We make servo drives and motors and sell them through dealers to builders and refitters of machine tools. They need a permanent-magnet AC servo motor that turns a ball screw, pulley or gearbox.

1. Torque: 17.5 Nm continuous at standstill, in still air at 45 °C and bolted to a machine; 29 Nm when the customer adds a blower; 65 Nm peak. Speed 3000 rpm, both ways. No holding brake.
2. It runs on our drive: 300 V DC link, up to 110 A for 0.4 s. The drive supplies 8 V at 0.25 A for feedback and expects position within one turn: sine and cosine at 1 Vpp, RS-422 data, the motor's own data stored on board. It also reads winding temperature.
3. Mounting: pilot 130 j6, four 14 mm holes on a 215 mm circle, M12 cap screws put in from the motor's side. Shaft end 32 k6, 60 mm long, plain.
4. Our cables have a size 28 power plug (1 3/4-18 UNS) and a twelve-way M20 x 1 feedback plug. The power plug leaves to the rear, or to either side on order.
5. Belt pull: 2,000 N at the middle of the shaft end, with 20,000 h of bearing life at 3000 rpm. Short thrusts of 700 N along the shaft.
6. IP65, with coolant outside and gearbox oil at the flange.
7. Body within a 220 mm square; connections up to 80 mm above one side; at most 430 mm behind the mounting face, without plugs. Mass at most 45 kg.
8. A dealer can replace the feedback unit without drawing the rotor.
9. 2,000 a year. A mid-priced product: cost counts, but not ahead of life.

We machine, grind, wind and assemble in house. Suppliers offer castings, forgings, pressings, sheet metal, extrusions, mouldings, rubber, heat treatment, coatings and circuit boards.

# The design

## What the torque asks of the active parts

A rotor of 100 mm diameter and 160 mm length has 0.050 m² of surface. 17.5 Nm needs 350 N there, or 7 kPa; 65 Nm needs 26 kPa. The first is modest for ferrite magnets; whether they keep their strength at the peak, above all when cold, must be worked out.

The winding has six poles, 36 slots and 10 turns of 4.9 mm² a slot. I estimate 0.63 Nm/A with warm magnets:

- 28 A gives 17.6 Nm, at 5.7 A/mm².
- 46.4 A gives 29 Nm.
- 110 A gives 69 Nm before saturation.
- At 3000 rpm the voltage between leads peaks at 0.63 x 314 / 3 x √6 = 162 V, well below the 300 V link.

## Main choices

| Question | Taken | Weighed against it | Why that loses |
|---|---|---|---|
| Magnets | ferrite arcs, 160 mm stack | rare earth, a stack about half as long | dearer magnets buy length and mass that the brief doesn't need |
| Frame | extruded housing between two cast shields | one cast housing | a large die and cores for a section that is constant anyway |
| Front bearing | 6308 | 6208, same bore | about 12,000 h against 20,000 h |
| Encoder | own bearings, on a sprung arm | body bolted solid | shaft run-out would load its bearings |
| Power outlet | elbow with a window and lid | closed elbow | contacts couldn't be pushed into the socket from behind |

## Holding a steel stack in a hot aluminium housing

The 160.24 mm stack sits in a 160 mm bore. At 150 °C the housing opens by 23e-6 x 130 x 160 = 0.48 mm, so the stack drops in with 0.24 mm to spare.

I estimate 94 °C for the housing at 28 A on a machine. The difference in expansion takes 11e-6 x 74 x 160 = 0.13 mm of the fit and leaves 0.11 mm, or 0.06 mm at the loosest of H7/v6, which still presses with about 2 MPa. Even 1 MPa of contact at a friction of 0.1 carries 0.1 x π x 160 x 160 x 80 = 640 Nm, against a peak of 65 Nm. One 6 mm pin in a keyway clocks the stack, and a second stands 0.5 mm behind it in case the motor overheats.

Each housing face has six grooves, which add nearly 140 mm of outline to a 130 mm face. They are 5 mm wide, so they pay mainly under a blower. The corners are hollowed to an 11 mm radius round each mounting hole, which leaves 1 mm round a 20 mm washer.

## A rotor that stays together and runs smoothly

Cogging repeats every 10 degrees with 36 slots and six poles. Two of the four magnet rows are turned 5 degrees, half a period, to cancel its main part. Spring pins in the core set the pitch while the glue cures.

At 3000 rpm the six magnets of a row (0.42 kg) put 0.42 x 314² x 0.045 / 2π = 300 N into the band. Over 0.5 x 40 mm that is 15 MPa, light for aramid cord in epoxy, which bears about 1,000 MPa. The air gap is 1 mm.

## Belt pull, thrust and heat at the bearings

The load acts 58.5 mm ahead of the front bearing's centre, and the bearings are 264.5 mm apart. The front one carries 2000 x 323 / 264.5 = 2,440 N plus 65 N of rotor weight. With a 42.3 kN rating, life is (42.3 / 2.51)³ million turns, about 27,000 h. The rear 6206 sees 440 N, or 490 N when the rotor's weight adds to it.

At the shaft's step from 32 to 38 mm, bending is 60 Nm / 3,217 mm³ = 19 MPa and peak torsion 10 MPa. The circlip's groove sees 18 MPa of bending. Even four times 19 MPa, for the notch of a sharp corner, stays far below the 200 MPa or so that C45 bears in rotating bending.

At 94 °C the aluminium between the bearings grows 0.22 mm more than steel would. So the front bearing locates the shaft, between shoulder and circlip inside and between shield and screwed retainer outside. The rear one slides against a wave spring of 80 x 1.9 = 150 N. An O-ring in its seat stops the outer ring from creeping.

## Feedback behind the rear shield

The encoder sits on a 1:10 taper in the shaft's end, drawn in by an M5 screw. Its torque arm is a cross-slide cut from one 1.2 mm sheet: stiff in rotation (estimated 10,500 Nm/rad), soft to run-out. With the body's 8.4e-5 kg m² that puts resonance near 1,800 Hz.

A round board behind it makes 5 V from the drive's 8 V, drives the signals and holds the motor's data. I estimate 88 °C there, so its chips, which the model leaves out, must be 125 °C grades.

## Leads, plugs and sealing

Three 10 mm² leads are laced along the rear winding head, rise through a grommet and riser, and bend at 18.5 mm radius into the elbow. The earth lead starts at a screw on bare housing and ends in a contact that mates first. Two thin leads serve the thermal sensor; two signal contacts stay spare. Inside the encoder housing one harness joins socket and board, another board and encoder.

The elbow's four screws form a 58 mm square, so it turns by quarters.

O-rings seal the spigots, riser and power socket; flat gaskets seal the elbow, its lid and the feedback plate. Metal meets metal at the gaskets' screws, so squeeze doesn't depend on tightening. The shaft seal's lip faces the gearbox oil.

## Pieces, materials and processes at 2,000 a year

| Piece | Material | Process and what it asks |
|---|---|---|
| Housing | aluminium 6063-T6 | extruded; constant section, bored from both ends |
| Shields | aluminium A356 | gravity die cast; draft, 1.5 mm stock on turned faces |
| Encoder housing and lid, elbow and lid | aluminium A380 | pressure die cast; thin walls, draft, cored holes |
| Laminations | M400-50A, 0.5 mm | stamped; 640,000 a year |
| Shaft | C45 | turned, hardened under the seal, ground |
| Rotor core, bearing retainer | S355 | turned from tube |
| Balance rings | stainless 303 | turned; non-magnetic beside the magnets |
| Torque arm | stainless spring steel 301 | laser cut |
| Riser, feedback plate | aluminium 6061-T6 | milled; simple blocks |
| Rating plate | aluminium 5052-H32 | laser cut |
| Gaskets | NBR | die cut from 1 mm sheet |
| Feedback board | FR4 | etched and placed |

Bearings, seals, magnets, encoder, connectors, insulation and fasteners are bought. Winding and band are wound in place.

## Assembly and service

1. Wind the welded stack and drop it into the hot housing. Fit the stop pin and grommet, and feed the leads up.
2. Build the rotor with retainer, bearings and front shield. The retainer's screws enter from the front, because nothing reaches it from behind.
3. Guide the rotor in on a fixture, as the magnets pull hard. Fit the rear shield, then the shaft seal.
4. Fit earth lead, riser, elbow and power socket. Push the contacts home through the window and close the lid.
5. Fit and zero the encoder, then its housing, socket, board and lid.

To change the encoder, a dealer removes lid, board and encoder housing. The rotor stays in, but the zero must be set again.

## Check against the brief

1. **Torque and speed:** to be tested. The estimates reach 17.6, 29 and 69 Nm; housing temperature and the magnets' resistance to peak current decide. On a heat-insulating mount the housing would reach about 118 °C. Even 94 °C burns at a touch, so the rating plate must carry the hot-surface sign, and the builder must guard the motor where hands reach it.
2. **Drive:** to be tested. The no-load voltage leaves room under the link, but peak current at full speed needs more, so the speed up to which 65 Nm lasts must be worked out from the winding's inductance. The signals are unproven. The 70 A contacts carry 110 A only because the peak ends after 0.4 s.
3. **Mounting:** met, with pilot 130 j6, four 14 mm holes on 215 mm, room for the M12 washers, and a shaft end 32 k6, 60 mm long. A plain shaft needs a clamping hub.
4. **Plugs:** threads and rear exit met. Whether contacts and keys match your cables isn't shown; I need both plugs' pin layouts. The elbow also screws on sideways, but whether the phase leads keep their bend there is to be tested. Facing forwards, the earth lead would rise 4.5 mm from the socket's insert. About 42 mm lies between the feedback socket's end and the level of the power thread, so a long feedback plug must be angled or the elbow turned aside. If yours is long, the encoder, its arm and its housing must instead be fitted half a turn round together, which points the plug down and leaves the harnesses as they are.
5. **Bearing life:** fatigue life met, 27,000 h under belt pull; the life of the sealed bearings' grease at about 94 °C is to be tested. Thrust of 700 N applied all the time would cut it to about 16,000 h; for a tenth of the time it leaves about 25,000 h, so short thrusts are met. Grease life halves for every 15 °C above 70 °C, so both bearings must be ordered with high-temperature grease.
6. **IP65:** to be tested, with coolant outside and gearbox oil at the flange.
7. **Size:** met: 195 mm across with the plate's studs (limit 220), 66 mm above the housing (80), 386.5 mm long (430). **Mass:** met; the pieces sum to about 38.5 kg, above the 36 kg entered in the program but below 45 kg, to be weighed. That is too heavy to lift safely by hand, so the housing needs tapped holes for lifting eyes.
8. **Encoder change:** access met, with the rotor in place. Releasing the taper: missed, as there is no jacking thread and its slope of 0.05 a side is below steel's friction of 0.1 or more, so it will stick. The encoder must be ordered with that thread, and its release tested.
9. **Cost:** not costed.

Open points, not yet in the model that follows:

- Needed before release: hot-surface sign, lifting eyes, bearing grease, jacking thread.
- Waits for your feedback plug's length: the turned encoder, arm and housing.
- Waits for your pin layouts: both sockets' inserts.

design.py (build123d, millimetres) builds the pieces and their assembly, and ends with product, the parts list, where each made piece names the folder of its shop programs. Its other words: bodies: what moves as one, the first standing still; joins: how the copies of a body hold; joints: a tree, each at 0 in the pose drawn; cables: drawn only; order: each copy with the way it comes from, and how far; show: about six seconds of the product at work; stands: false if it is held, hung or bolted down; mounted: what a wall, door or bench holds; yearly: how many are made in a year; spec: the ratings, loads, sizes and flows of such a product; drives: what moves each axis. Part 1 of 2:

FILE: design.py
"""Permanent-magnet AC servo motor: 193 flange, six poles, 17.5 Nm, 3000 rpm."""

from functools import cache
from math import asin, atan2, copysign, cos, degrees, hypot, pi, radians, sin, tan

from build123d import *

# Round pieces are built along their own z, which runs from the flange to the rear; their y points up.
# Names that end in _AT are stations along the motor, counted from the mounting face.

# Fits and fasteners
PITCH = {2.5: 0.45, 3: 0.5, 4: 0.7, 5: 0.8, 8: 1.25, 12: 1.75}
CLEAR = {2.5: 2.9, 3: 3.4, 4: 4.5, 5: 5.5, 8: 9}
CAP_HEAD = {2.5: (4.5, 2), 3: (5.5, 2.5), 4: (7, 3), 5: (8.5, 4), 8: (13, 6)}  # ISO 4762: head, key
LEAD_IN = 0.5
SHIELD_PLAY, CASE_PLAY = 0.06, 0.1  # spigots: H7/f6 at the shields, whose seats close as the stator is shrunk in; H8/f7 at the encoder housing
PIN_GRIP = 0.02  # dowel pins in their reamed holes
PLASTIC_GRIP = 0.06  # inserts, contacts and plugs
K_FIT = 0.01  # k5 and k6 seats
G_FIT = 0.03  # G7, the seat in which the rear bearing slides
GASKET_SHEET, GASKET = 1, 0.8  # 50 Shore A, free and squeezed; metal meets metal at every screw
GASKET_PLAY = 0.3
DIE_DRAFT, DIE_STOCK = 2, 1.5  # gravity die castings
SHOT_DRAFT, CORE_DRAFT, SHOT_STOCK = 0.8, 1.5, 0.5  # pressure die castings

# Mounting face: the pilot 130 j6 of IEC 60072 FF165, with the four holes for M12 of FF215
SQUARE = 193
HALF = SQUARE / 2
FLANGE_T, FLANGE_CORNER_D = 18, 246
PILOT_D, PILOT_H = 130, 4
MOUNT_PCD, MOUNT_HOLE = 215, 14

# Housing
HOUSING_L = 265
FLAT_HALF, FIN_HALF, RECESS_R = 37, 65, 11  # each corner takes an M12 cap screw on its ISO 7092 washer, with 1 of float
GROOVE_W, GROOVE_PITCH = 5, 10
GROOVE_DEPTHS = (15, 14, 9)
TIE, TIE_X, TIE_Y, TIE_L = 8, 58, 79, 30  # the shields' bolts
TIE_CHANNEL, TIE_TAP_DEPTH, TIE_SEAT_D, TIE_SEAT = 6.5, 24, 14, 9
TIES = [(sx * TIE_X, sy * TIE_Y) for sx, sy in ((1, 1), (-1, 1), (-1, -1), (1, -1))]
RAW_BORE, RELIEF_D = 157, 161
SPIGOT_D, SPIGOT_L, SPIGOT_SEAT = 165, 9, 10.5
SPIGOT_RING, SPIGOT_GROOVE = (160, 3), (2.5, 6.5)  # O-ring, and its groove from the shoulder
SHELF_HOLE, SHELF_HOLE_AT, SHELF_HOLE_Y = 7, 77, -83  # in the floor of the near upper corner
SHELF_HOLE_DEPTH = 6
REAR_AT = FLANGE_T + HOUSING_L

# Stator: 36 slots, single layer, 10 turns of 4.9 mm2 a slot, in star: 0.63 Nm/A with the magnets at 100 C, 0.22 ohm between leads
STATOR_D, STATOR_BORE, STATOR_SHRINK = 160, 102, 0.24  # H7/v6: still tight in the hot aluminium housing
SHEET, SHEETS = 0.5, 320
STACK_L, STACK_AT = SHEET * SHEETS, 62
SLOTS, TOOTH_W, SLOT_MOUTH = 36, 3.8, 2.6
SLOT_LIP_R, SLOT_TOP_R, SLOT_ROOT_R, SLOT_CORNER = 52, 53, 70.5, 1
WELDS, WELD_NOTCH = 6, 4
STATOR_PIN, STATOR_PIN_AT, KEYWAY_W, KEYWAY_R = (6, 18), 217.5, 6.2, 77  # the pin that clocks the stack, and the stack's keyway
STOP_PIN_Y, STOP_PIN_TIP, STOP_PIN_PLAY = 12, 75, 0.5  # a second one, one sheet behind the stack, keeps it in its seat
STATOR_PINS = [(STATOR_PIN_AT, 0), (STACK_AT + STACK_L + STOP_PIN_PLAY + STATOR_PIN[0] / 2, STOP_PIN_Y)]
LINER_T, WEDGE_T, WEDGE_LAP, LINER_CUFF, SLOT_PLAY = 0.25, 0.4, 3, 4, 0.1
HEAD_GAP, HEAD_L, HEAD_IN_R, HEAD_OUT_R, HEAD_ROUND = 6, 26, 57.5, 76, 7
LACES, LACE_W, LACE_T = 12, 2.5, 0.6
SENSOR = (10, 6, 4)

# Rotor: six poles of ferrite in four rows, two of them turned against cogging; 0.011 kg m2
CORE_D, CORE_BORE, CORE_SHRINK, CORE_EDGE = 82, 50, 0.06, 0.8
POLES, ROWS, MAGNET_ARC, SKEW = 6, 4, 54, 5
MAGNET_OUT_R, ROTOR_D, GLUE = 49.5, 100, 0.05
POLE_PIN, POLE_PIN_DEPTH = (4, 10), 6  # one in each gap of each row: they set the poles' pitch and the skew
BALANCE_D, BALANCE_T = 98, 10

# Bearings and shaft seal
FRONT_BEARING, FRONT_BEARING_AT = (40, 90, 23), 17  # 6308, locating: 27,000 h at 3000 rpm with 2000 N on the shaft end
REAR_BEARING, REAR_BEARING_AT = (30, 62, 16), 285  # 6206, floating
CREEP_RING, CREEP_GROOVE = (62, 2), (65.4, 2.7)  # the O-ring that keeps its outer ring from creeping; root and width of its groove
SEAL = (38, 52, 7)  # DIN 3760 A
SEAL_FACE, SEAL_SEAT, SEAL_GRIP = 2, 10, 0.3  # the seal's boss stands back from a hub on the shaft's shoulder
CLIP_T, CLIP_GROOVE_D, CLIP_GROOVE_W = 1.75, 37.5, 1.85  # DIN 471, 40 x 1.75
WAVE_IN, WAVE_OUT, WAVE_T, WAVE_ROOM, WAVES = 52.5, 61.5, 0.6, 2.4, 4
RETAINER_D, RETAINER_BORE, RETAINER_T, RETAINER_NIP = 108, 80, 14, 0.25
CUP_PLAY, CUP_DEPTH = 0.2, 5  # the retainer's cup lies over the bearing, deeper than the balance ring lets it slide back
RETAINER_SCREW, RETAINER_SCREW_L, RETAINER_PCD = 4, 40, 99
RETAINER_PIN, RETAINER_PIN_DEPTH, PIN_HOLE = (4, 12), 7, (4.2, 6.5)
BEARING_END_AT = FRONT_BEARING_AT + FRONT_BEARING[2]
RETAINER_AT = BEARING_END_AT - CUP_DEPTH

# Shaft: plain end 32 k6, DIN 332 centre with M12
SHAFT_D, SHAFT_OUT, SHAFT_END_AT = 32, 60, 315
CENTRE_TAP, CENTRE_DEPTH = 12, 28
SHOULDER_D, COLLAR_D, COLLAR_L, NECK_D, ABUTMENT_D, TAIL_D = 50, 56, 6, 44, 37, 26
JOURNAL_AT, ABUTMENT_AT = 11, 276
TAPER_D, TAPER_L, TAPER, TAPER_TAP_DEPTH = 9.25, 14, 0.1, 26  # encoder seat, 1:10
ROTOR_AT, ROTOR_END_AT = STACK_AT - BALANCE_T, STACK_AT + STACK_L + BALANCE_T

# Front shield behind its flange
FRONT_RECESS_R, FRONT_FLOOR, SEAL_HUB_R = 58, 7.5, 32
INNER_RECESS_R, INNER_FLOOR, BEARING_HUB_R = 75.5, 14.5, 55
THROAT_D, THROAT_END, RELIEF_BORE = 44, 12.5, 80
WEBS, WEB_T, WEB_BLEND, BOSS_D, RETAINER_SEAT_D, RETAINER_SEAT = 8, 5, 1.5, 14, 8.5, 7.5
SEAL_WASHER = (4.2, 8, 1)  # DIN 7603 A, under the retainer's screws

# Rear shield
PLATE_D, PLATE_T, EAR_D, EAR_T = 186, 8, 19, 12
HUB_D, REAR_L = 115, 30
GUSSETS, GUSSET_T, GUSSET_R = 18, 3.5, 89
NOSE_D, NOSE_L, NOSE_RING, NOSE_ROOT, NOSE_GROOVE = 85, 6, (81, 2), 81.7, (1.5, 4.3)
PERCH_D, PERCH_H, PERCH_ARC, PERCH_CUTTER, NOSE_MOUTH = 78, 1, 46, 16, (57, 5)  # two lands that hold the torque arm off the nose
NOSE_BORE, SEAT_HUB_R, POCKET_R, POCKET_FLOOR, DISH_FLOOR = 52, 39, 48, 20, 1
SPRING_SEAT = REAR_BEARING_AT + REAR_BEARING[2] + WAVE_ROOM - REAR_AT

# Encoder housing and lid
CASE_AT, CASE_L = REAR_AT + REAR_L, 65
CASE_TURN = -12  # the feedback socket leans to the far side
CASE_D, COLLAR_OUT_D, COLLAR_T, COLLAR_PCD = 91, 119, 6.5, 106
RIB_PCD, RIB_D, RIB_BLEND, RIB_TURN = 95, 9, 1, 45 - CASE_TURN
CASE_BORE, LUG_TOP, LUG_H, LUG_W = 80.5, 47, 7, 8
LID_AT, LID_D, LID_T, LID_EAR_D = CASE_AT + CASE_L, 89.5, 3, 7.6
CROWN_D, CROWN_TOP_D, CROWN_H, CROWN_RIBS, LID_WALL = 86, 76, 8.5, 12, 2.5
PRY_W, PRY_H, PRY_R, PRY_TURN = 16, 1.2, 43, RIB_TURN + 180 / CROWN_RIBS  # two notches for a screwdriver under the lid's rim
PAD_W, PAD_END, PAD_TOP, PAD_STEP = 29, 46.5, 50.2, 0.3
PORT_W, PORT_END = 17, 43
PAD_POCKET, PAD_POCKET_Y, RIB_POCKET, POCKET_END = (25, 3.6), 46.5, 5, 12.5  # pad and ribs are cored out from the collar's face

# Encoder, torque arm and feedback board
ARM_AT, ARM_T, ARM_X, ENCODER_PCD = CASE_AT + NOSE_L + PERCH_H, 1.2, 28, 48
ARM_LUG_Y, ARM_LUG, ARM_PAD, ARM_KNEE, ARM_BORE = 19, 9, 8, 6.5, 17
LINK_W, NECK_W, NECK_L, ARM_SLIT = 5, 1.2, 2.5, 1.2
ARM_LUGS = [(ARM_X, -ARM_LUG_Y), (-ARM_X, ARM_LUG_Y)]
LUG_PCD, LUG_TURN = 2 * hypot(ARM_X, ARM_LUG_Y), CASE_TURN - degrees(atan2(ARM_LUG_Y, ARM_X))
ENCODER_AT, ENCODER_D, ENCODER_FOOT, ENCODER_L = ARM_AT + ARM_T, 58, 1.5, 35.5
ENCODER_HUB_D, ENCODER_SEAT, ENCODER_GRIP, TAPER_DRAW, TAPER_GRIP = 15, 26.5, 12, 1.5, 0.01
BOARD_AT, BOARD_D, BOARD_T = CASE_AT + LUG_TOP, 78, 1.6
BOARD_PCD, BOARD_HOLE, LUG_ANGLES = 70, 3.2, (35, 145, 215, 325)
NOTCH_W, HARNESS_R, HEADER_Y, HARNESS_D = 12, 34, 13, 3
BOARD_HOLES = [(BOARD_PCD / 2 * cos(radians(a)), BOARD_PCD / 2 * sin(radians(a))) for a in LUG_ANGLES]
HEADER_H, PLUG_TOP, WAY_PITCH, SOCKET_WAYS, ENCODER_WAYS = 6, 8, 2, 12, 8  # JST PH

# Feedback socket, twelve contacts, on its plate
FEEDBACK_AT = 337.5
FOOT_FRONT, FOOT_REAR, FOOT_W, FOOT_T, FOOT_R = -12, 22, 28, 4, 2
FOOT_POCKET_W = 21.5  # for the gasket
FOOT_SCREWS = [(x, y) for x in (-8.5, 17.5) for y in (-10.5, 10.5)]
NECK_OUT_D, NECK_TOP = 20, 12.5
FEEDBACK_SEAT, FEEDBACK_GRIP, FEEDBACK_TAIL, FEEDBACK_INSERT_D = 16, 0.04, 9, 13
KEYHOLE, KEYHOLE_DEPTH = 2, 3  # for the nose that clocks the shell
FEEDBACK_D, FEEDBACK_L, FEEDBACK_PIN = 20, 8.5, 1
FEEDBACK_PINS = [(r * cos(pi * k / n), r * sin(pi * k / n)) for r, n in ((4.9, 9), (1.8, 3)) for k in range(1, 2 * n, 2)]

# Power connection: riser, elbow, lid, flange and socket
POWER_AT = 243.5
RISER_W, RISER_T, RISER_R = 74, 12, 1.5
RISER_BORE, RISER_RING = 54, (61, 2)
FACE_GROOVE = (2.8, 1.6)  # for 2 mm O-rings
LEAD_HOLE, LEAD_HOLE_AT, EARTH_AT, EARTH_Y, EARTH_REACH = 30, 253, 226, -10, 10
GROMMET_BORE, GROMMET_RIM, GROMMET_RIM_T, GROMMET_L, GROMMET_GRIP = 26.5, 33, 1.5, 18, 0.4
BASE_W, BASE_T, BASE_R, BASE_PITCH = 66, 5, 4, 58
BASE_RECESS_W = 50  # two crossed cuts for the gasket, which leave a foot under each screw
ELBOW_FRONT, ELBOW_SHOULDER, ELBOW_HALF, ELBOW_CORNER, ELBOW_H = -26, 20, 28, 6.5, 52
MOUTH_HALF, MOUTH_Z, MOUTH_PITCH = 24.8, 27.5, 39.7
MOUTH_BORE, MOUTH_RING = 37, (38, 2)
SLOPE, SLOPE_MID = 40, (-5.3, 35)
PANEL_HALF, PANEL_FOOT, RIM_T = 26, 7.5, 6
DIP, DIP_DEPTH = (20, 30, 17), 1.2  # the sunk field in the roof, before the flange
ROOM, ROOM_R, ROOM_DRAFT, ROOF_T, WINDOW = (-23, 26, 23.2), (8, 9.5), 1, 3.5, (-21, 11, 18.5)
HOOD_L, HOOD_W, HOOD_T, HOOD_CORNER, HOOD_SCREW_Y = 51, 55, 3, 5, 22.8
HOOD_BASE, HOOD_TOP, HOOD_H = (45, 38.5), (11, 37), 17
HOOD_BOSS_D = 5.8
# The receptacle has the coupling thread 1 3/4-18 UNS, the length and the hole pattern of MIL-DTL-5015 size 28.
ADAPTER_W, ADAPTER_T, ADAPTER_R, ADAPTER_NECK = 48, 5, 4, (42.5, 2)
POWER_D, POWER_L, POWER_THREAD, POWER_PITCH = 44.45, 20.6, 16, 1.41
BARREL_FOOT, BARREL_FLAT, BARREL_SEAT = 39, 18.7, 2.5
INSERT_D, INSERT_FACE, INSERT_BACK, INSERT_KEY = 35, 4, -16, (3, 1.2)
CRIMP_AT, CONTACT_TAIL, CAVITY_PLAY, PIN_TIP, EARTH_LEAD = -1, -11, 0.4, 17, 2
# Each barrel lies 5 deep in a cavity of its own. A phase keeps 9 from the signal pins, 7 from the other pins and 3.9 from the shell.
POWER_PINS, EARTH_PIN = [(-11, 0), (0, 0), (11, 0)], (0, 11)  # U, V, W; earth
SIGNAL_PINS = [(7.5, -11.5), (2.5, -13), (-2.5, -13), (-7.5, -11.5)]  # thermal sensor, two spare
POWER_CONTACT, SIGNAL_CONTACT = (3.6, 5, 7), (1.6, 2, 2.8)  # pin, shank and crimp barrel
LEAD_D, LEAD_BEND = 6, 18.5  # 10 mm2
LUG_T, LUG_BARREL, LOCK_WASHER = 1.2, 11, (5.3, 10, 0.6)  # earth terminal and its washer, DIN 6797 A

# Rating plate
LABEL_L, LABEL_W, LABEL_T, LABEL_AT, LABEL_UP = 77, 42, 0.5, 68, 5.5
STUD_D, STUD_L, STUD_PITCH = 2, 5, 71

UP = (Align.CENTER, Align.CENTER, Align.MIN)
DOWN = (Align.CENTER, Align.CENTER, Align.MAX)
CUT = Mode.SUBTRACT


def slant(depth, angle):
    """What a draft of that angle comes to over a depth."""
    return depth * tan(radians(angle))


def corners(points):
    """Where each corner of a closed outline is entered and left, and its radius, positive in a left turn."""
    found = []
    for before, corner, after in zip([points[-1], *points], points, [*points[1:], points[0]]):
        here, radius = Vector(*corner[:2]), corner[2] if len(corner) > 2 else 0
        a, b = (here - Vector(*before[:2])).normalized(), (Vector(*after[:2]) - here).normalized()
        turn = atan2(a.cross(b).Z, a.dot(b))
        reach = radius * abs(tan(turn / 2))
        found.append((here - a * reach, here + b * reach, copysign(radius, turn)))
    return found


def outline(points, plane=Plane.XY):
    """A closed outline; a point's third number rounds that corner."""
    turns = corners(points)
    with BuildSketch(plane) as sketch:
        with BuildLine():
            add([Edge.make_line(a[1], b[0]) for a, b in zip(turns, [*turns[1:], turns[0]])]
                + [Edge.make_tangent_arc(start, Vector(*p[:2]) - start, end) for p, (start, end, radius) in zip(points, turns) if radius])
        make_face()
    return sketch.sketch


def half_section(points):
    """The (radius, z) section of a round piece."""
    return outline(points, Plane.XZ)


def mirrored(points):
    """A half outline and its mirror image about x."""
    return [*points, *((p[0], -p[1], *p[2:]) for p in reversed(points))]


def outside_of(profile, reach=140):
    """The section of what is turned off outside a profile."""
    return half_section([*profile, (reach, profile[-1][1]), (reach, profile[0][1])])


def inside_of(profile):
    """The section of what lies between a profile and the axis."""
    return half_section([*profile, (0, profile[-1][1]), (0, profile[0][1])])


def ring(bore, outside, z0, z1, edge=0):
    """The section of a ring, with its edges broken."""
    r0, r1 = bore / 2, outside / 2
    if not edge:
        return half_section([(r0, z0), (r1, z0), (r1, z1), (r0, z1)])
    return half_section([(r0 + edge, z0), (r1 - edge, z0), (r1, z0 + edge), (r1, z1 - edge), (r1 - edge, z1), (r0 + edge, z1), (r0, z1 - edge), (r0, z0 + edge)])


def gusset(foot, crest):
    """A radial rib between two levels, each given as inner radius, outer radius, thickness and height."""
    with BuildPart() as rib:
        loft([outline(mirrored([(r0, t / 2), (r1, t / 2)]), Plane.XY.offset(z)) for r0, r1, t, z in (foot, crest)], ruled=True)
    return rib.part


def drill_depth(d, depth):
    """How deep the core hole of a blind thread goes."""
    return depth + 3 * PITCH[d]


def tapped_hole(d, depth):
    """A blind thread with its core hole, down from each current location."""
    Cylinder(d / 2, depth, align=DOWN, mode=CUT)
    Cylinder((d - PITCH[d]) / 2, drill_depth(d, depth), align=DOWN, mode=CUT)


def cored_hole(d, height):
    """A hole that a tapered pin of the die leaves, up from each current location."""
    Cone(d / 2, d / 2 + slant(height, 3), height, align=UP, mode=CUT)


# ---------------------------------------------------------------- housing and shields

def housing_section():
    """The extruded section: four finned faces, hollow corners and the channels of the shields' bolts."""
    half_face = []
    for k, depth in enumerate(GROOVE_DEPTHS):
        y = FLAT_HALF + k * GROOVE_PITCH
        half_face += [(HALF, y, 0.8), (HALF - depth, y, 2), (HALF - depth, y + GROOVE_W, 2), (HALF, y + GROOVE_W, 0.8)]
    half_face.append((HALF, FIN_HALF, 1.2))
    quarter = [*half_face, (FIN_HALF, FIN_HALF, RECESS_R), *((y, x, r) for x, y, r in reversed(half_face))]
    with BuildSketch() as section:
        add(outline(mirrored([*quarter, *((-x, y, r) for x, y, r in reversed(quarter))])))
        Circle(RAW_BORE / 2, mode=CUT)
        with Locations(*TIES):
            Circle(TIE_CHANNEL / 2, mode=CUT)
    return section.sketch


def spigot_seat(face, way):
    """The bore for a shield's spigot, from the housing's end inward."""
    r = SPIGOT_D / 2
    return [(r + 0.8, face), (r, face + way * 2), (r, face + way * SPIGOT_SEAT)]


STACK_SEAT = STACK_AT - FLANGE_T
HOUSING_FRONT_BORE = [*spigot_seat(0, 1), (RAW_BORE / 2 - 1, SPIGOT_SEAT)]
HOUSING_REAR_BORE = [*spigot_seat(HOUSING_L, -1), (RELIEF_D / 2, HOUSING_L - SPIGOT_SEAT), (RELIEF_D / 2, STACK_SEAT + STACK_L + 3),
                     (STATOR_D / 2, STACK_SEAT + STACK_L + 1), (STATOR_D / 2, STACK_SEAT), (RAW_BORE / 2 - 1, STACK_SEAT)]
BASE_SCREWS = [(sx * BASE_PITCH / 2, sy * BASE_PITCH / 2) for sx, sy in ((1, 1), (-1, 1), (-1, -1), (1, -1))]
STUDS = (-STUD_PITCH / 2, STUD_PITCH / 2)
HOUSING_TAP_DEPTH = 10


def make_housing():
    top = Plane(origin=(0, HALF, -FLANGE_T), x_dir=(0, 0, 1), z_dir=(0, 1, 0))
    side = Plane(origin=(-HALF, LABEL_UP, LABEL_AT - FLANGE_T), x_dir=(0, 0, 1), z_dir=(-1, 0, 0))
    with BuildPart() as housing:
        extrude(housing_section(), HOUSING_L, dir=(0, 0, 1))
        revolve(inside_of(HOUSING_FRONT_BORE), Axis.Z, mode=CUT)
        revolve(inside_of(HOUSING_REAR_BORE), Axis.Z, mode=CUT)
        with Locations(Plane.XY.reverse(), Plane.XY.offset(HOUSING_L)):
            with Locations(*TIES):
                tapped_hole(TIE, TIE_TAP_DEPTH)
        with Locations(top):
            with Locations((LEAD_HOLE_AT, 0)):
                Hole(LEAD_HOLE / 2, HALF / 2)
            with Locations(*[(POWER_AT + x, y) for x, y in BASE_SCREWS]):
                tapped_hole(4, HOUSING_TAP_DEPTH)
            with Locations((EARTH_AT, EARTH_Y)):
                tapped_hole(5, HOUSING_TAP_DEPTH)
            with Locations(*STATOR_PINS):
                Hole((STATOR_PIN[0] - PIN_GRIP) / 2, HALF - KEYWAY_R)
            with Locations((SHELF_HOLE_AT, SHELF_HOLE_Y, FIN_HALF - HALF)):
                Hole(SHELF_HOLE / 2, SHELF_HOLE_DEPTH)
        with Locations(side):
            with Locations(*[(x, 0) for x in STUDS]):
                Hole(STUD_D / 2, STUD_L + 1)
    return housing.part


def spigot(shoulder, way, d=SPIGOT_D, length=SPIGOT_L, play=SHIELD_PLAY):
    """A spigot's profile from its tip to its shoulder."""
    r, tip = (d - play) / 2, shoulder + way * length
    return [(r - LEAD_IN, tip), (r, tip - way * LEAD_IN), (r, shoulder)]


HUB_END = RETAINER_AT - RETAINER_NIP
FRONT_PILOT = [(PILOT_D / 2 - LEAD_IN, -PILOT_H), (PILOT_D / 2, LEAD_IN - PILOT_H), (PILOT_D / 2, 0)]
FRONT_SEAL_BORE = [(SEAL[1] / 2 + LEAD_IN, SEAL_FACE), (SEAL[1] / 2, SEAL_FACE + 1.2), (SEAL[1] / 2, SEAL_SEAT), (THROAT_D / 2, SEAL_SEAT), (THROAT_D / 2, THROAT_END + 2)]
FRONT_BEARING_BORE = [(FRONT_BEARING[1] / 2 + LEAD_IN, HUB_END), (FRONT_BEARING[1] / 2, HUB_END - 1), (FRONT_BEARING[1] / 2, FRONT_BEARING_AT),
                      (RELIEF_BORE / 2, FRONT_BEARING_AT), (RELIEF_BORE / 2, THROAT_END), (THROAT_D / 2 - 1, THROAT_END)]
FRONT_PARTING = FLANGE_T + DIE_STOCK


def flange_outline(z):
    """The flange with its cut corners at that height of the casting."""
    grow = slant(z - FLANGE_T, DIE_DRAFT)
    with BuildSketch(Plane.XY.offset(z)) as sketch:
        Rectangle(SQUARE + 2 * grow, SQUARE + 2 * grow)
        Circle(FLANGE_CORNER_D / 2 + grow, mode=Mode.INTERSECT)
        fillet(sketch.vertices(), 2 + grow)
    return sketch.sketch


@cache
def front_shield_casting():
    s, rim, tip, hub = DIE_STOCK, -PILOT_H - DIE_STOCK, FLANGE_T + SPIGOT_L + DIE_STOCK, HUB_END + DIE_STOCK
    boss, lean = SEAL_FACE - s, lambda depth: slant(depth, 3)
    with BuildPart() as casting:
        loft([flange_outline(-s), flange_outline(FRONT_PARTING)], ruled=True)
        revolve(inside_of([(PILOT_D / 2 + s, rim), (PILOT_D / 2 + s + lean(PILOT_H), -s, 1), (PILOT_D / 2 + 5, -s), (PILOT_D / 2 + 5, FRONT_PARTING - 1),
                           (SPIGOT_D / 2 + 6, FRONT_PARTING - 1), (SPIGOT_D / 2 + 6, FRONT_PARTING), (SPIGOT_D / 2 + s + lean(SPIGOT_L), FRONT_PARTING, 2),
                           (SPIGOT_D / 2 + s, tip), (BEARING_HUB_R, tip), (BEARING_HUB_R, hub)]), Axis.Z)
        # the recess in the pilot, and the one round the bearing hub
        revolve(half_section([(FRONT_RECESS_R, rim), (FRONT_RECESS_R - lean(FRONT_FLOOR - rim), FRONT_FLOOR, 3), (SEAL_HUB_R + lean(FRONT_FLOOR - boss), FRONT_FLOOR, 3),
                              (SEAL_HUB_R, boss), (0, boss), (0, rim)]), Axis.Z, mode=CUT)
        revolve(half_section([(INNER_RECESS_R + lean(hub - INNER_FLOOR), hub), (INNER_RECESS_R, INNER_FLOOR, 3), (BEARING_HUB_R, INNER_FLOOR, 3),
                              (BEARING_HUB_R - lean(hub - INNER_FLOOR), hub)]), Axis.Z, mode=CUT)
        # webs on both sides, and the bosses of the retainer's screws
        with BuildSketch(Plane.XY.offset(FRONT_FLOOR + 0.5)):
            with PolarLocations((FRONT_RECESS_R + SEAL_HUB_R) / 2, WEBS):
                Rectangle(FRONT_RECESS_R - SEAL_HUB_R + 4, WEB_T)
        extrude(amount=SEAL_FACE - FRONT_FLOOR, taper=3)
        fillet(casting.edges(Select.NEW), WEB_BLEND)
        with Locations((0, 0, FRONT_FLOOR + 0.5)):
            with PolarLocations(RETAINER_PCD / 2, 4, 45):
                Cone(BOSS_D / 2 - lean(FRONT_FLOOR - SEAL_FACE), BOSS_D / 2, FRONT_FLOOR - SEAL_FACE, align=DOWN)
        with BuildSketch(Plane.XY.offset(INNER_FLOOR - 0.5)):
            with PolarLocations((INNER_RECESS_R + BEARING_HUB_R) / 2, WEBS):
                Rectangle(INNER_RECESS_R - BEARING_HUB_R + 6, WEB_T + 1)
        extrude(amount=11, taper=3)
        fillet(casting.edges(Select.NEW), WEB_BLEND)
        # the cored middle
        seal, throat, seat = SEAL[1] / 2 - s, THROAT_D / 2 - s, FRONT_BEARING[1] / 2 - s
        revolve(inside_of([(seal, boss), (seal - lean(SEAL_SEAT - SEAL_FACE), SEAL_SEAT - s, 1), (throat, SEAL_SEAT - s), (throat - lean(5), THROAT_END + s),
                           (RELIEF_BORE / 2 - s - lean(4), THROAT_END + s, 2), (RELIEF_BORE / 2 - s, FRONT_BEARING_AT + s),
                           (seat - lean(hub - FRONT_BEARING_AT), FRONT_BEARING_AT + s, 2), (seat, hub)]), Axis.Z, mode=CUT)
    return casting.part


def make_front_shield():
    tip = FLANGE_T + SPIGOT_L
    with BuildPart() as shield:
        add(front_shield_casting())
        # turned from the front: pilot, mounting face, the seal's boss and its bore
        revolve(outside_of([(FRONT_RECESS_R - 2, -10), (FRONT_RECESS_R - 2, -PILOT_H), *FRONT_PILOT]), Axis.Z, mode=CUT)
        Cylinder(SEAL_HUB_R + 2, SEAL_FACE, align=UP, mode=CUT)
        revolve(inside_of(FRONT_SEAL_BORE), Axis.Z, mode=CUT)
        # turned from the rear: spigot, its groove, hub face and bearing seat
        revolve(outside_of([(0, 40), (0, HUB_END), (INNER_RECESS_R - 8, HUB_END), (INNER_RECESS_R - 8, tip), *spigot(FLANGE_T, 1)]), Axis.Z, mode=CUT)
        revolve(ring(SPIGOT_RING[0], SPIGOT_D + 2, FLANGE_T + SPIGOT_GROOVE[0], FLANGE_T + SPIGOT_GROOVE[1]), Axis.Z, mode=CUT)
        revolve(inside_of(FRONT_BEARING_BORE), Axis.Z, mode=CUT)
        with PolarLocations(MOUNT_PCD / 2, 4, 45):
            Hole(MOUNT_HOLE / 2, FLANGE_T)
        with Locations(*TIES):
            Hole(CLEAR[TIE] / 2, FLANGE_T)
            Hole(TIE_SEAT_D / 2, TIE_SEAT)
        with PolarLocations(RETAINER_PCD / 2, 4, 45):
            Hole(CLEAR[RETAINER_SCREW] / 2, RETAINER_AT)
            Hole(RETAINER_SEAT_D / 2, RETAINER_SEAT)
        with Locations((RETAINER_PCD / 2, 0, HUB_END)):
            Hole(PIN_HOLE[0] / 2, PIN_HOLE[1])
    return shield.part


REAR_SEAT_R, PERCH_TOP = (REAR_BEARING[1] + G_FIT) / 2, ARM_AT - REAR_AT
REAR_BEARING_BORE = [(REAR_SEAT_R + LEAD_IN, 0), (REAR_SEAT_R, 1), (REAR_SEAT_R, SPRING_SEAT), (NOSE_BORE / 2, SPRING_SEAT), (NOSE_BORE / 2, PERCH_TOP)]
REAR_NOSE = [(PERCH_D / 2, PERCH_TOP), (PERCH_D / 2, REAR_L + NOSE_L), *spigot(REAR_L, 1, NOSE_D, NOSE_L, CASE_PLAY)]
REAR_MOUTH = [(NOSE_MOUTH[0] / 2, PERCH_TOP), (NOSE_MOUTH[0] / 2, PERCH_TOP - NOSE_MOUTH[1]), (NOSE_BORE / 2 - 1, PERCH_TOP - NOSE_MOUTH[1])]
CREEP_AT = REAR_BEARING_AT + REAR_BEARING[2] / 2
CREEP_FLANKS = [CREEP_AT - REAR_AT + way * CREEP_GROOVE[1] / 2 for way in (-1, 1)]
REAR_TAP_DEPTH = 9


@cache
def rear_shield_casting():
    """Its nose is cast shut, to carry the riser."""
    s, tip, face, nose = DIE_STOCK, -SPIGOT_L - DIE_STOCK, REAR_L + DIE_STOCK, PERCH_TOP + DIE_STOCK
    lean, rise = lambda depth: slant(depth, 3), lambda depth: slant(depth, DIE_DRAFT)
    seat = REAR_BEARING[1] / 2 - s
    with BuildPart() as casting:
        revolve(half_section([(SPIGOT_D / 2 + s, tip), (SPIGOT_D / 2 + s + rise(SPIGOT_L), -s, 1.5), (PLATE_D / 2 + rise(PLATE_T + s), -s), (PLATE_D / 2, PLATE_T, 1),
                              (HUB_D / 2 + rise(face - PLATE_T), PLATE_T, 3), (HUB_D / 2, face), (NOSE_D / 2 + s + rise(NOSE_L), face, 2), (NOSE_D / 2 + s, nose),
                              (0, nose), (0, face), (NOSE_BORE / 2 - s - lean(face - SPRING_SEAT), face, 2), (NOSE_BORE / 2 - s, SPRING_SEAT - s), (seat - lean(SPRING_SEAT), SPRING_SEAT - s, 2),
                              (seat, -s), (SEAT_HUB_R, -s), (SEAT_HUB_R + lean(POCKET_FLOOR + s), POCKET_FLOOR, 3), (POCKET_R, POCKET_FLOOR, 3),
                              (POCKET_R + lean(POCKET_FLOOR - DISH_FLOOR), DISH_FLOOR, 3), (INNER_RECESS_R, DISH_FLOOR, 3), (INNER_RECESS_R + lean(DISH_FLOOR - tip), tip)]), Axis.Z)
        # an ear for each bolt
        for x, y in TIES:
            reach = hypot(x, y)
            with BuildSketch(Plane.XY.offset(-s).rotated((0, 0, degrees(atan2(y, x))))):
                with Locations((reach, 0)):
                    Circle(EAR_D / 2 + rise(s))
                    Rectangle(reach - INNER_RECESS_R - 4, EAR_D + 2 * rise(s), align=(Align.MAX, Align.CENTER))
            extrude(amount=EAR_T + s, taper=DIE_DRAFT)
        # gussets between plate and hub
        with PolarLocations(0, GUSSETS, 90):
            add(gusset((HUB_D / 2 - 3, GUSSET_R + 1, GUSSET_T + 2 * rise(REAR_L - PLATE_T), PLATE_T - 1), (HUB_D / 2 - 3, HUB_D / 2 - 0.5, GUSSET_T, REAR_L)))
        fillet(casting.edges(Select.NEW).filter_by(lambda e: abs(e.center().Z - PLATE_T) < 0.01 and e.length > 15), WEB_BLEND)
    return casting.part


def make_rear_shield():
    with BuildPart() as shield:
        add(rear_shield_casting())
        # turned from the front: spigot, its groove, hub face and bearing seat
        revolve(outside_of([(INNER_RECESS_R - 2, -15), (INNER_RECESS_R - 2, -SPIGOT_L), *spigot(0, -1)]), Axis.Z, mode=CUT)
        revolve(ring(SPIGOT_RING[0], SPIGOT_D + 2, -SPIGOT_GROOVE[1], -SPIGOT_GROOVE[0]), Axis.Z, mode=CUT)
        Cylinder(SEAT_HUB_R + 2, 5, align=DOWN, mode=CUT)
        revolve(inside_of(REAR_BEARING_BORE), Axis.Z, mode=CUT)
        revolve(ring(NOSE_BORE, CREEP_GROOVE[0], *CREEP_FLANKS), Axis.Z, mode=CUT)
        # turned from the rear: the nose that centres the encoder housing, and the room for the encoder's foot screws
        revolve(outside_of([(0, PERCH_TOP + 5), (0, PERCH_TOP), *REAR_NOSE]), Axis.Z, mode=CUT)
        revolve(ring(NOSE_ROOT, NOSE_D + 2, REAR_L + NOSE_GROOVE[0], REAR_L + NOSE_GROOVE[1]), Axis.Z, mode=CUT)
        revolve(inside_of(REAR_MOUTH), Axis.Z, mode=CUT)
        # milled away between the torque arm's two lands
        with BuildSketch(Plane.XY.offset(PERCH_TOP)):
            with PolarLocations(0, 2, LUG_TURN):
                SlotArc(Edge.make_circle(LUG_PCD / 2, start_angle=PERCH_ARC / 2, end_angle=180 - PERCH_ARC / 2), PERCH_CUTTER)
        extrude(amount=PERCH_H, dir=(0, 0, -1), mode=CUT)
        with Locations(*TIES):
            Hole(CLEAR[TIE] / 2, EAR_T)
        with Locations((0, 0, REAR_L)):
            with PolarLocations(COLLAR_PCD / 2, 4, 45 + CASE_TURN):
                tapped_hole(4, REAR_TAP_DEPTH)
        with Locations((0, 0, PERCH_TOP)):
            with PolarLocations(LUG_PCD / 2, 2, LUG_TURN):
                tapped_hole(4, REAR_TAP_DEPTH)
    return shield.part


CUP_R = (FRONT_BEARING[1] + CUP_PLAY) / 2
RETAINER_CUP = [(CUP_R + LEAD_IN, 0), (CUP_R, LEAD_IN), (CUP_R, CUP_DEPTH), (RETAINER_BORE / 2 - 1, CUP_DEPTH)]


def make_bearing_retainer():
    """Its cup centres it on the bearing, and its pin clocks it to the shield."""
    with BuildPart() as retainer:
        revolve(ring(RETAINER_BORE, RETAINER_D, 0, RETAINER_T, LEAD_IN), Axis.Z)
        revolve(inside_of(RETAINER_CUP), Axis.Z, mode=CUT)
        with PolarLocations(RETAINER_PCD / 2, 4, 45):
            Hole(RETAINER_SCREW / 2)
        with Locations((RETAINER_PCD / 2, 0)):
            Hole((RETAINER_PIN[0] - PIN_GRIP) / 2)
    return retainer.part


def make_rating_plate():
    with BuildPart() as plate:
        with BuildSketch():
            RectangleRounded(LABEL_L, LABEL_W, 1.5)
            with Locations(*[(x, 0) for x in STUDS]):
                Circle(STUD_D / 2 + 0.1, mode=CUT)
        extrude(amount=LABEL_T)
    return plate.part


# ---------------------------------------------------------------- stator

def slot_wall(r, inset=0):
    """A point of the wall of the slot that lies along x; the teeth are parallel."""
    half_pitch = pi / SLOTS
    return r, r * tan(half_pitch) - (TOOTH_W / 2 + inset) / cos(half_pitch)


def slot_room(start, inset):
    """The outline of a slot from a radius outward, drawn in from its walls."""
    return mirrored([slot_wall(start, inset), (*slot_wall(SLOT_ROOT_R - inset, inset), SLOT_CORNER - inset)])


SLOT = mirrored([(STATOR_BORE / 2 - 1, SLOT_MOUTH / 2), (SLOT_LIP_R, SLOT_MOUTH / 2), slot_wall(SLOT_TOP_R), (*slot_wall(SLOT_ROOT_R), SLOT_CORNER)])
KEYWAY = [(x * KEYWAY_W / 2, y, 0.5) for x, y in ((-1, KEYWAY_R), (1, KEYWAY_R), (1, STATOR_D / 2 + 1), (-1, STATOR_D / 2 + 1))]
TOOTH_TURN = 180 / SLOTS
LINER_R, LINED, WEDGED = SLOT_TOP_R + SLOT_PLAY, SLOT_PLAY + LINER_T, SLOT_PLAY + LINER_T + WEDGE_T
WEDGE_R = LINER_R + WEDGE_LAP
WEDGE_HOLLOW = [slot_wall(LINER_R + WEDGE_T, WEDGED), slot_wall(WEDGE_R, WEDGED)]
HEAD_MID = STACK_L + HEAD_GAP + HEAD_L / 2
SENSOR_PLACE = Location((0, 0, HEAD_MID), (0, 0, -TOOTH_TURN)) * Location((0, HEAD_OUT_R - SENSOR[2], 0), (-90, 0, 90))


def make_stator_lamination():
    with BuildPart() as lamination:
        with BuildSketch():
            Circle((STATOR_D + STATOR_SHRINK) / 2)
            Circle(STATOR_BORE / 2, mode=CUT)
            with PolarLocations(0, SLOTS):
                add(outline(SLOT), mode=CUT)
            with PolarLocations(STATOR_D / 2, WELDS, TOOTH_TURN):
                Circle(WELD_NOTCH / 2, mode=CUT)
            add(outline(KEYWAY), mode=CUT)
        extrude(amount=SHEET)
    return lamination.part


def make_slot_liner():
    """It reaches to the tips of the teeth."""
    with BuildPart() as liner:
        with BuildSketch(Plane.XY.offset(-LINER_CUFF)):
            add(outline(slot_room(LINER_R, SLOT_PLAY)))
            add(outline(slot_room(SLOT_LIP_R, LINED)), mode=CUT)
        extrude(amount=STACK_L + 2 * LINER_CUFF, dir=(0, 0, 1))
    return liner.part


def make_slot_wedge():
    """A folded strip that shuts the slot's mouth. Its roof bears on the coil, and its legs lap inside the liner."""
    section = mirrored([slot_wall(LINER_R, LINED), slot_wall(WEDGE_R, LINED), *reversed(WEDGE_HOLLOW)])
    with BuildPart() as wedge:
        extrude(outline(section, Plane.XY.offset(-LINER_CUFF)), STACK_L + 2 * LINER_CUFF, dir=(0, 0, 1))
    return wedge.part


def make_winding():
    """Eighteen coils: their sides in the slots, and their ends pressed into two heads, with aramid separators between the phases."""
    reach = HEAD_GAP + HEAD_ROUND + 1
    coil_side = mirrored([*WEDGE_HOLLOW, slot_wall(WEDGE_R, LINED), (*slot_wall(SLOT_ROOT_R - LINED, LINED), SLOT_CORNER - LINED)])
    with BuildPart() as winding:
        with BuildSketch(Plane.XY.offset(-reach)):
            with PolarLocations(0, SLOTS):
                add(outline(coil_side))
        extrude(amount=STACK_L + 2 * reach, dir=(0, 0, 1))
        # beyond the liners' cuffs the coils are pressed outward
        with Locations(Plane.XY.offset(-LINER_CUFF).reverse(), Plane.XY.offset(STACK_L + LINER_CUFF)):
            Cylinder(HEAD_IN_R + SLOT_PLAY, reach, align=UP, mode=CUT)
        with BuildSketch(Plane.XZ):
            with Locations(*[((HEAD_IN_R + HEAD_OUT_R) / 2, z) for z in (STACK_L - HEAD_MID, HEAD_MID)]):
                RectangleRounded(HEAD_OUT_R - HEAD_IN_R, HEAD_L, HEAD_ROUND)
        revolve(axis=Axis.Z)
        with Locations(SENSOR_PLACE):
            Box(SENSOR[0], SENSOR[1], SENSOR[2] + 1, align=UP, mode=CUT)
    return winding.part


def make_lacing():
    with BuildPart() as lacing:
        with BuildSketch(Plane.XZ):
            with Locations(((HEAD_IN_R + HEAD_OUT_R) / 2, 0)):
                RectangleRounded(HEAD_OUT_R - HEAD_IN_R + 2 * LACE_T, HEAD_L + 2 * LACE_T, HEAD_ROUND + LACE_T)
                RectangleRounded(HEAD_OUT_R - HEAD_IN_R, HEAD_L, HEAD_ROUND, mode=CUT)
        revolve(axis=Axis.Z, revolution_arc=LACE_ARC)
    return lacing.part


LACE_ARC = degrees(LACE_W / HEAD_OUT_R)


def make_thermal_sensor():
    with BuildPart() as sensor:
        Box(*SENSOR, align=UP)
        fillet(sensor.edges().group_by(Axis.Z)[-1], 1)
    return sensor.part


# ---------------------------------------------------------------- rotor

SHAFT_STEPS = [  # from the output end: diameter, where the step ends, the chamfer at its free edge, and whether it is ground
    (SHAFT_D + K_FIT, 0, 1, True), (SEAL[0], JOURNAL_AT, 1, True), (FRONT_BEARING[0] + K_FIT, BEARING_END_AT, 0.4, True),
    (SHOULDER_D, ROTOR_AT - COLLAR_L, 0.5, False), (COLLAR_D, ROTOR_AT, 0.5, False), (CORE_BORE + CORE_SHRINK, ROTOR_END_AT + 1, 1, True),
    (NECK_D, ABUTMENT_AT, 0.5, False), (ABUTMENT_D, REAR_BEARING_AT, 0.5, False),
    (REAR_BEARING[0] + K_FIT, REAR_BEARING_AT + REAR_BEARING[2] + 1, 0.6, True), (TAIL_D, SHAFT_END_AT, 0.5, False)]


def shaft_profile(stock=0):
    """The shaft's outline, with that much left on the ground seats."""
    points, start = [], -SHAFT_OUT
    for d, end, edge, ground in SHAFT_STEPS:
        r, edge = d / 2 + stock * ground, edge + stock * ground
        points += [(r - edge, start), (r, start + edge)] if start < ROTOR_AT else [(r, start)]
        points += [(r, end - edge), (r - edge, end)] if end >= ROTOR_AT else [(r, end)]
        start = end
    return points


TAPER_BORE = [(TAPER_D / 2, SHAFT_END_AT), ((TAPER_D - TAPER * TAPER_L) / 2, SHAFT_END_AT - TAPER_L)]
FRONT_CENTRE_D, REAR_CENTRE_D = 18, 12


def make_shaft():
    with BuildPart() as shaft:
        revolve(inside_of(shaft_profile()), Axis.Z)
        revolve(ring(CLIP_GROOVE_D, FRONT_BEARING[0] + 2, FRONT_BEARING_AT - CLIP_GROOVE_W, FRONT_BEARING_AT), Axis.Z, mode=CUT)
        with Locations(Plane.XY.offset(-SHAFT_OUT).reverse()):
            tapped_hole(CENTRE_TAP, CENTRE_DEPTH)
            Cone(0, FRONT_CENTRE_D / 2, slant(FRONT_CENTRE_D / 2, 60), align=DOWN, mode=CUT)
        revolve(inside_of(TAPER_BORE), Axis.Z, mode=CUT)
        with Locations((0, 0, SHAFT_END_AT)):
            tapped_hole(5, TAPER_TAP_DEPTH)
            Cone(0, REAR_CENTRE_D / 2, slant(REAR_CENTRE_D / 2, 60), align=DOWN, mode=CUT)
    return shaft.part


MAGNET_L, POLE_GAP = STACK_L / ROWS, 360 / POLES - MAGNET_ARC
MAGNET_SEATS = [Location((0, 0, row * MAGNET_L), (0, 0, 360 * pole / POLES + SKEW * (row >= ROWS / 2))) for row in range(ROWS) for pole in range(POLES)]
POLE_HOLES = [seat * Rot(Z=-POLE_GAP / 2) * Location((CORE_D / 2, 0, MAGNET_L / 2), (0, 90, 0)) for seat in MAGNET_SEATS]


def make_rotor_core():
    with BuildPart() as core:
        revolve(ring(CORE_BORE, CORE_D, 0, STACK_L, CORE_EDGE), Axis.Z)
        with Locations(*POLE_HOLES):
            Hole(POLE_PIN[0] / 2, POLE_PIN_DEPTH)
    return core.part


def make_balance_ring():
    with BuildPart() as balance:
        revolve(ring(CORE_BORE, BALANCE_D, 0, BALANCE_T, CORE_EDGE), Axis.Z)
    return balance.part


def make_magnet():
    with BuildPart() as magnet:
        revolve(ring(CORE_D + 2 * GLUE, 2 * MAGNET_OUT_R, GLUE, MAGNET_L - GLUE), Axis.Z, MAGNET_ARC)
    return magnet.part


def make_pole_pin():
    """A slotted spring pin, as it sits in its drilled hole."""
    d, length = POLE_PIN
    with BuildPart() as pin:
        revolve(ring(0.6 * d, d + PIN_GRIP, 0, length, 0.25), Axis.Z)
        Box(d, 0.3, length, align=(Align.MIN, Align.CENTER, Align.MIN), mode=CUT)
    return pin.part


def make_rotor_band():
    with BuildPart() as band:
        revolve(ring(2 * MAGNET_OUT_R, ROTOR_D, 0, STACK_L), Axis.Z)
    return band.part


def bearing_inner(bore, outside, width):
    """The inner ring of a deep-groove bearing, with its balls."""
    pitch, ball = (bore + outside) / 4, 0.15 * (outside - bore)
    with BuildPart() as inner:
        revolve(ring(bore, 2 * pitch - 1.3 * ball, 0, width, 0.6), Axis.Z)
        with Locations((0, 0, width / 2)):
            with PolarLocations(pitch, 9):
                Sphere(ball)
    return inner.part


def bearing_outer(bore, outside, width):
    """Its outer ring, with both seals."""
    pitch, ball = (bore + outside) / 4, 0.15 * (outside - bore)
    with BuildPart() as outer:
        revolve(ring(2 * pitch + 1.3 * ball, outside, 0, width, 0.6), Axis.Z)
        for z in (0.7, width - 1.7):
            revolve(ring(2 * pitch - 1.3 * ball + 0.2, outside - 4, z, z + 1), Axis.Z)
        with Locations((0, 0, width / 2)):
            Torus(pitch, ball + 0.04, mode=CUT)
    return outer.part


def make_front_bearing_inner():
    return bearing_inner(*FRONT_BEARING)


def make_front_bearing_outer():
    return bearing_outer(*FRONT_BEARING)


def make_rear_bearing_inner():
    return bearing_inner(*REAR_BEARING)


def make_rear_bearing_outer():
    return bearing_outer(*REAR_BEARING)


def make_circlip():
    with BuildPart() as clip:
        with BuildSketch():
            with Locations((0, -1)):
                Circle(CLIP_GROOVE_D / 2 + 3.4)
            with Locations((0, CLIP_GROOVE_D / 2 + 2.5)):
                RectangleRounded(14, 7, 2.5)
                Rectangle(2.5, 10, mode=CUT)
                with GridLocations(8, 0, 2, 1):
                    Circle(1.25, mode=CUT)
            Circle(CLIP_GROOVE_D / 2, mode=CUT)
        extrude(amount=CLIP_T)
    return clip.part


def make_wave_spring():
    """4.3 high when free; at 80 N/mm it bears with 150 N in its room."""
    swing = (WAVE_ROOM + 0.08 - WAVE_T) / 2
    turns = [2 * pi * k / (12 * WAVES) for k in range(12 * WAVES)]
    rims = [Edge.make_spline([Vector(d / 2 * cos(t), d / 2 * sin(t), swing * cos(WAVES * t) - WAVE_T / 2) for t in turns], periodic=True) for d in (WAVE_IN, WAVE_OUT)]
    with BuildPart() as spring:
        add(Solid.extrude(Face.make_surface_from_curves(*rims), (0, 0, WAVE_T)))
    return spring.part


def make_shaft_seal():
    """Its back, at z = 0, goes in first: the lip faces the oil of the driven machine."""
    lip, out, width = SEAL[0] / 2, (SEAL[1] + SEAL_GRIP) / 2, SEAL[2]
    with BuildPart() as seal:
        revolve(half_section([(lip + 1, 0), (out - 0.4, 0), (out, 0.8), (out, width), (out - 1.8, width), (out - 1.8, 2), (lip + 2.2, 2), (lip + 2.2, width - 1),
                              (lip + 0.8, width - 1), (lip - 0.2, width - 2), (lip + 1, 2)]), Axis.Z)
    return seal.part


# ---------------------------------------------------------------- feedback

CASE_FRONT_BORE = [(NOSE_D / 2 + 0.8, 0), (NOSE_D / 2, 1.2), (NOSE_D / 2, NOSE_L + 0.8), (CASE_BORE / 2, NOSE_L + 0.8)]
CASE_REAR_BORE = [(r, CASE_L - z) for r, z in CASE_FRONT_BORE]
PAD = Plane(origin=(0, PAD_TOP, FEEDBACK_AT - CASE_AT), x_dir=(0, 0, 1), z_dir=(0, 1, 0))
PORT_SPAN = PORT_END - PORT_W / 2 - (FEEDBACK_AT - CASE_AT)
CASE_TAP_DEPTH, PAD_TAP_DEPTH = 8, 5.5


def case_front_core():
    """The hollow of the encoder housing up to the four lugs that carry the board, and the pockets in its collar."""
    with BuildPart() as core:
        revolve(inside_of([(CASE_BORE / 2 + slant(LUG_TOP + SHOT_STOCK, CORE_DRAFT), -SHOT_STOCK), (CASE_BORE / 2, LUG_TOP)]), Axis.Z)
        with BuildSketch(Plane.XY.offset(LUG_TOP)):
            for angle in LUG_ANGLES:
                with PolarLocations(BOARD_PCD / 2 + LUG_W, 1, angle):
                    SlotCenterToCenter(2 * LUG_W, LUG_W + 0.5)
        extrude(amount=-LUG_H, taper=4, mode=CUT)
        with BuildSketch(Plane.XY.offset(-SHOT_STOCK)):
            with Locations((0, PAD_POCKET_Y)):
                SlotOverall(*PAD_POCKET)
            with PolarLocations(RIB_PCD / 2, 4, RIB_TURN):
                Circle(RIB_POCKET / 2)
        extrude(amount=POCKET_END + SHOT_STOCK, taper=2.5)
    return core.part


def case_port(height):
    """The opening under the feedback socket, up to that height above the pad."""
    depth = PAD_TOP - BOARD_PCD / 2
    with BuildPart() as port:
        with BuildSketch(PAD.offset(height)):
            with Locations((PORT_SPAN / 2, 0)):
                SlotCenterToCenter(PORT_SPAN, PORT_W + 2 * slant(height, 2.5))
        extrude(amount=-height - depth, taper=2.5)
    return port.part

@cache
def encoder_housing_casting():
    s, end = SHOT_STOCK, CASE_L + SHOT_STOCK
    tube = slant(end - COLLAR_T, SHOT_DRAFT)
    with BuildPart() as casting:
        revolve(inside_of([(COLLAR_OUT_D / 2 + slant(COLLAR_T, 2), -s), (COLLAR_OUT_D / 2, COLLAR_T, 0.8), (CASE_D / 2, COLLAR_T, 1.5), (CASE_D / 2 - tube, end)]), Axis.Z)
        with BuildSketch(Plane.XY.offset(COLLAR_T)):
            with PolarLocations(RIB_PCD / 2, 4, RIB_TURN):
                Circle(RIB_D / 2)
                Rectangle(RIB_D * 2 / 3, RIB_D, align=(Align.MAX, Align.CENTER))
        extrude(amount=end - COLLAR_T, taper=SHOT_DRAFT)
        fillet(casting.edges(Select.NEW).filter_by(lambda e: e.center().Z < CASE_L), RIB_BLEND)
        with BuildSketch(Plane.XY.offset(COLLAR_T)):
            with Locations((0, PAD_TOP + s + slant(PAD_END - COLLAR_T, 1))):
                RectangleRounded(PAD_W + 1, PAD_W, 1.5, align=(Align.CENTER, Align.MAX))
        extrude(amount=PAD_END - COLLAR_T, taper=1)
        add(case_front_core(), mode=CUT)
        revolve(inside_of([(CASE_BORE / 2, LUG_TOP), (CASE_BORE / 2 + slant(end - LUG_TOP, 2), end)]), Axis.Z, mode=CUT)
        add(case_port(3), mode=CUT)
        with Locations((0, 0, -s)):
            with PolarLocations(COLLAR_PCD / 2, 4, 45):
                cored_hole(CLEAR[4], COLLAR_T + s)
    return casting.part


def make_encoder_housing():
    with BuildPart() as case:
        add(encoder_housing_casting())
        split(bisect_by=Plane.XY, keep=Keep.TOP)
        split(bisect_by=Plane.XY.offset(CASE_L), keep=Keep.BOTTOM)
        revolve(inside_of(CASE_FRONT_BORE), Axis.Z, mode=CUT)
        revolve(inside_of(CASE_REAR_BORE), Axis.Z, mode=CUT)
        with Locations((0, PAD_TOP, COLLAR_T + PAD_STEP)):
            Box(2 * PAD_W, 5, PAD_END, align=(Align.CENTER, Align.MIN, Align.MIN), mode=CUT)
        with Locations((0, 0, CASE_L)):
            with PolarLocations(RIB_PCD / 2, 4, RIB_TURN):
                tapped_hole(3, CASE_TAP_DEPTH)
        with Locations(*BOARD_HOLES):
            Hole(3 / 2)
        with Locations(PAD):
            with Locations(*FOOT_SCREWS):
                tapped_hole(2.5, PAD_TAP_DEPTH)
    return case.part


LID_INNER_R = NOSE_ROOT / 2 - LID_WALL
LID_SPIGOT = spigot(0, -1, NOSE_D, NOSE_L, CASE_PLAY)


def pry_notches():
    """The die forms them from the spigot's side, through part of its stock."""
    depth = PRY_H + NOSE_L + SHOT_STOCK
    with BuildPart() as notches:
        with Locations((0, 0, PRY_H)):
            with PolarLocations(PRY_R + PRY_W / 2, 2, PRY_TURN):
                Cone(PRY_W / 2 + slant(depth, CORE_DRAFT), PRY_W / 2, depth, align=DOWN)
    return notches.part


@cache
def encoder_lid_casting():
    s, tip = SHOT_STOCK, -NOSE_L - SHOT_STOCK
    with BuildPart() as casting:
        revolve(half_section([(0, CROWN_H), (CROWN_TOP_D / 2, CROWN_H, 2), (CROWN_D / 2 - 1.5, LID_T, 1), (LID_D / 2 - slant(LID_T, 3), LID_T, 0.8), (LID_D / 2, -s),
                              (NOSE_D / 2 + s + slant(NOSE_L, 2), -s, 0.6), (NOSE_D / 2 + s, tip), (LID_INNER_R + slant(NOSE_L, 4), tip), (LID_INNER_R, 1, 2),
                              (CROWN_TOP_D / 2 - 1, CROWN_H - LID_WALL, 2), (0, CROWN_H - LID_WALL)]), Axis.Z)
        with BuildSketch(Plane.XY.offset(-s)):
            with PolarLocations(RIB_PCD / 2, 4, RIB_TURN):
                Circle(LID_EAR_D / 2)
                Rectangle(5, LID_EAR_D, align=(Align.MAX, Align.CENTER))
        extrude(amount=LID_T + s, taper=3)
        # short ribs round the crown
        with PolarLocations(0, CROWN_RIBS, RIB_TURN + 180 / CROWN_RIBS):
            add(gusset((LID_INNER_R + 0.3, CROWN_D / 2 + 0.5, 2.6, LID_T - 0.5), (CROWN_TOP_D / 2 - 1.5, CROWN_D / 2 - 2, 2, CROWN_H - 0.5)))
        with Locations((0, 0, -s)):
            with PolarLocations(RIB_PCD / 2, 4, RIB_TURN):
                cored_hole(CLEAR[3], LID_T + s)
        add(pry_notches(), mode=CUT)
    return casting.part


def make_encoder_lid():
    with BuildPart() as lid:
        add(encoder_lid_casting())
        revolve(outside_of([(0, -NOSE_L - 1), (0, -NOSE_L), *LID_SPIGOT]), Axis.Z, mode=CUT)
        revolve(ring(NOSE_ROOT, NOSE_D + 2, -NOSE_GROOVE[1], -NOSE_GROOVE[0]), Axis.Z, mode=CUT)
    return lid.part


def make_encoder_body():
    with BuildPart() as body:
        revolve(half_section([(ENCODER_HUB_D / 2 + 0.04, ENCODER_FOOT), (ENCODER_D / 2, ENCODER_FOOT), (ENCODER_D / 2, ENCODER_L, 1.5), (ENCODER_HUB_D / 2 + 0.04, ENCODER_L),
                              (ENCODER_HUB_D / 2 + 0.04, 18), (ENCODER_D / 2 - 5, 18), (ENCODER_D / 2 - 5, 15), (ENCODER_HUB_D / 2 + 0.04, 15)]), Axis.Z)
        with Locations((0, -HARNESS_R + 3, ENCODER_L - 4)):
            Box(10, 12, 12, align=DOWN)
        with PolarLocations(ENCODER_PCD / 2, 2, 90):
            Cylinder(3.5, ENCODER_FOOT, align=UP)
            Hole(3 / 2, 7)
    return body.part


def make_encoder_shaft():
    """Its taper, its hub and the graduated disc. The central screw draws the taper 0.1 past its first touch; the hub stands clear of the shaft's end."""
    mouth, hub, bore, gauge = SHAFT_END_AT - ENCODER_AT, ENCODER_HUB_D / 2, CLEAR[5] / 2, TAPER_D + TAPER_GRIP
    with BuildPart() as shaft:
        revolve(half_section([(bore, mouth - ENCODER_GRIP), ((gauge - TAPER * ENCODER_GRIP) / 2, mouth - ENCODER_GRIP),
                              ((gauge + TAPER * TAPER_DRAW) / 2, mouth + TAPER_DRAW), (hub, mouth + TAPER_DRAW),
                              (hub, 15.05), (hub + 2, 15.05), (hub + 2, 16), (ENCODER_D / 2 - 6, 16), (ENCODER_D / 2 - 6, 17), (hub + 2, 17), (hub + 2, 17.95), (hub, 17.95),
                              (hub, ENCODER_L - 2), (5, ENCODER_L - 2), (5, ENCODER_SEAT), (bore, ENCODER_SEAT)]), Axis.Z)
    return shaft.part


def arm_link(length):
    """A link along x between its two necks, which reach on into what they join."""
    with BuildSketch() as link:
        with Locations((length / 2, 0)):
            Rectangle(length + 2, NECK_W)
            Rectangle(length - 2 * NECK_L, LINK_W)
    return link.sketch
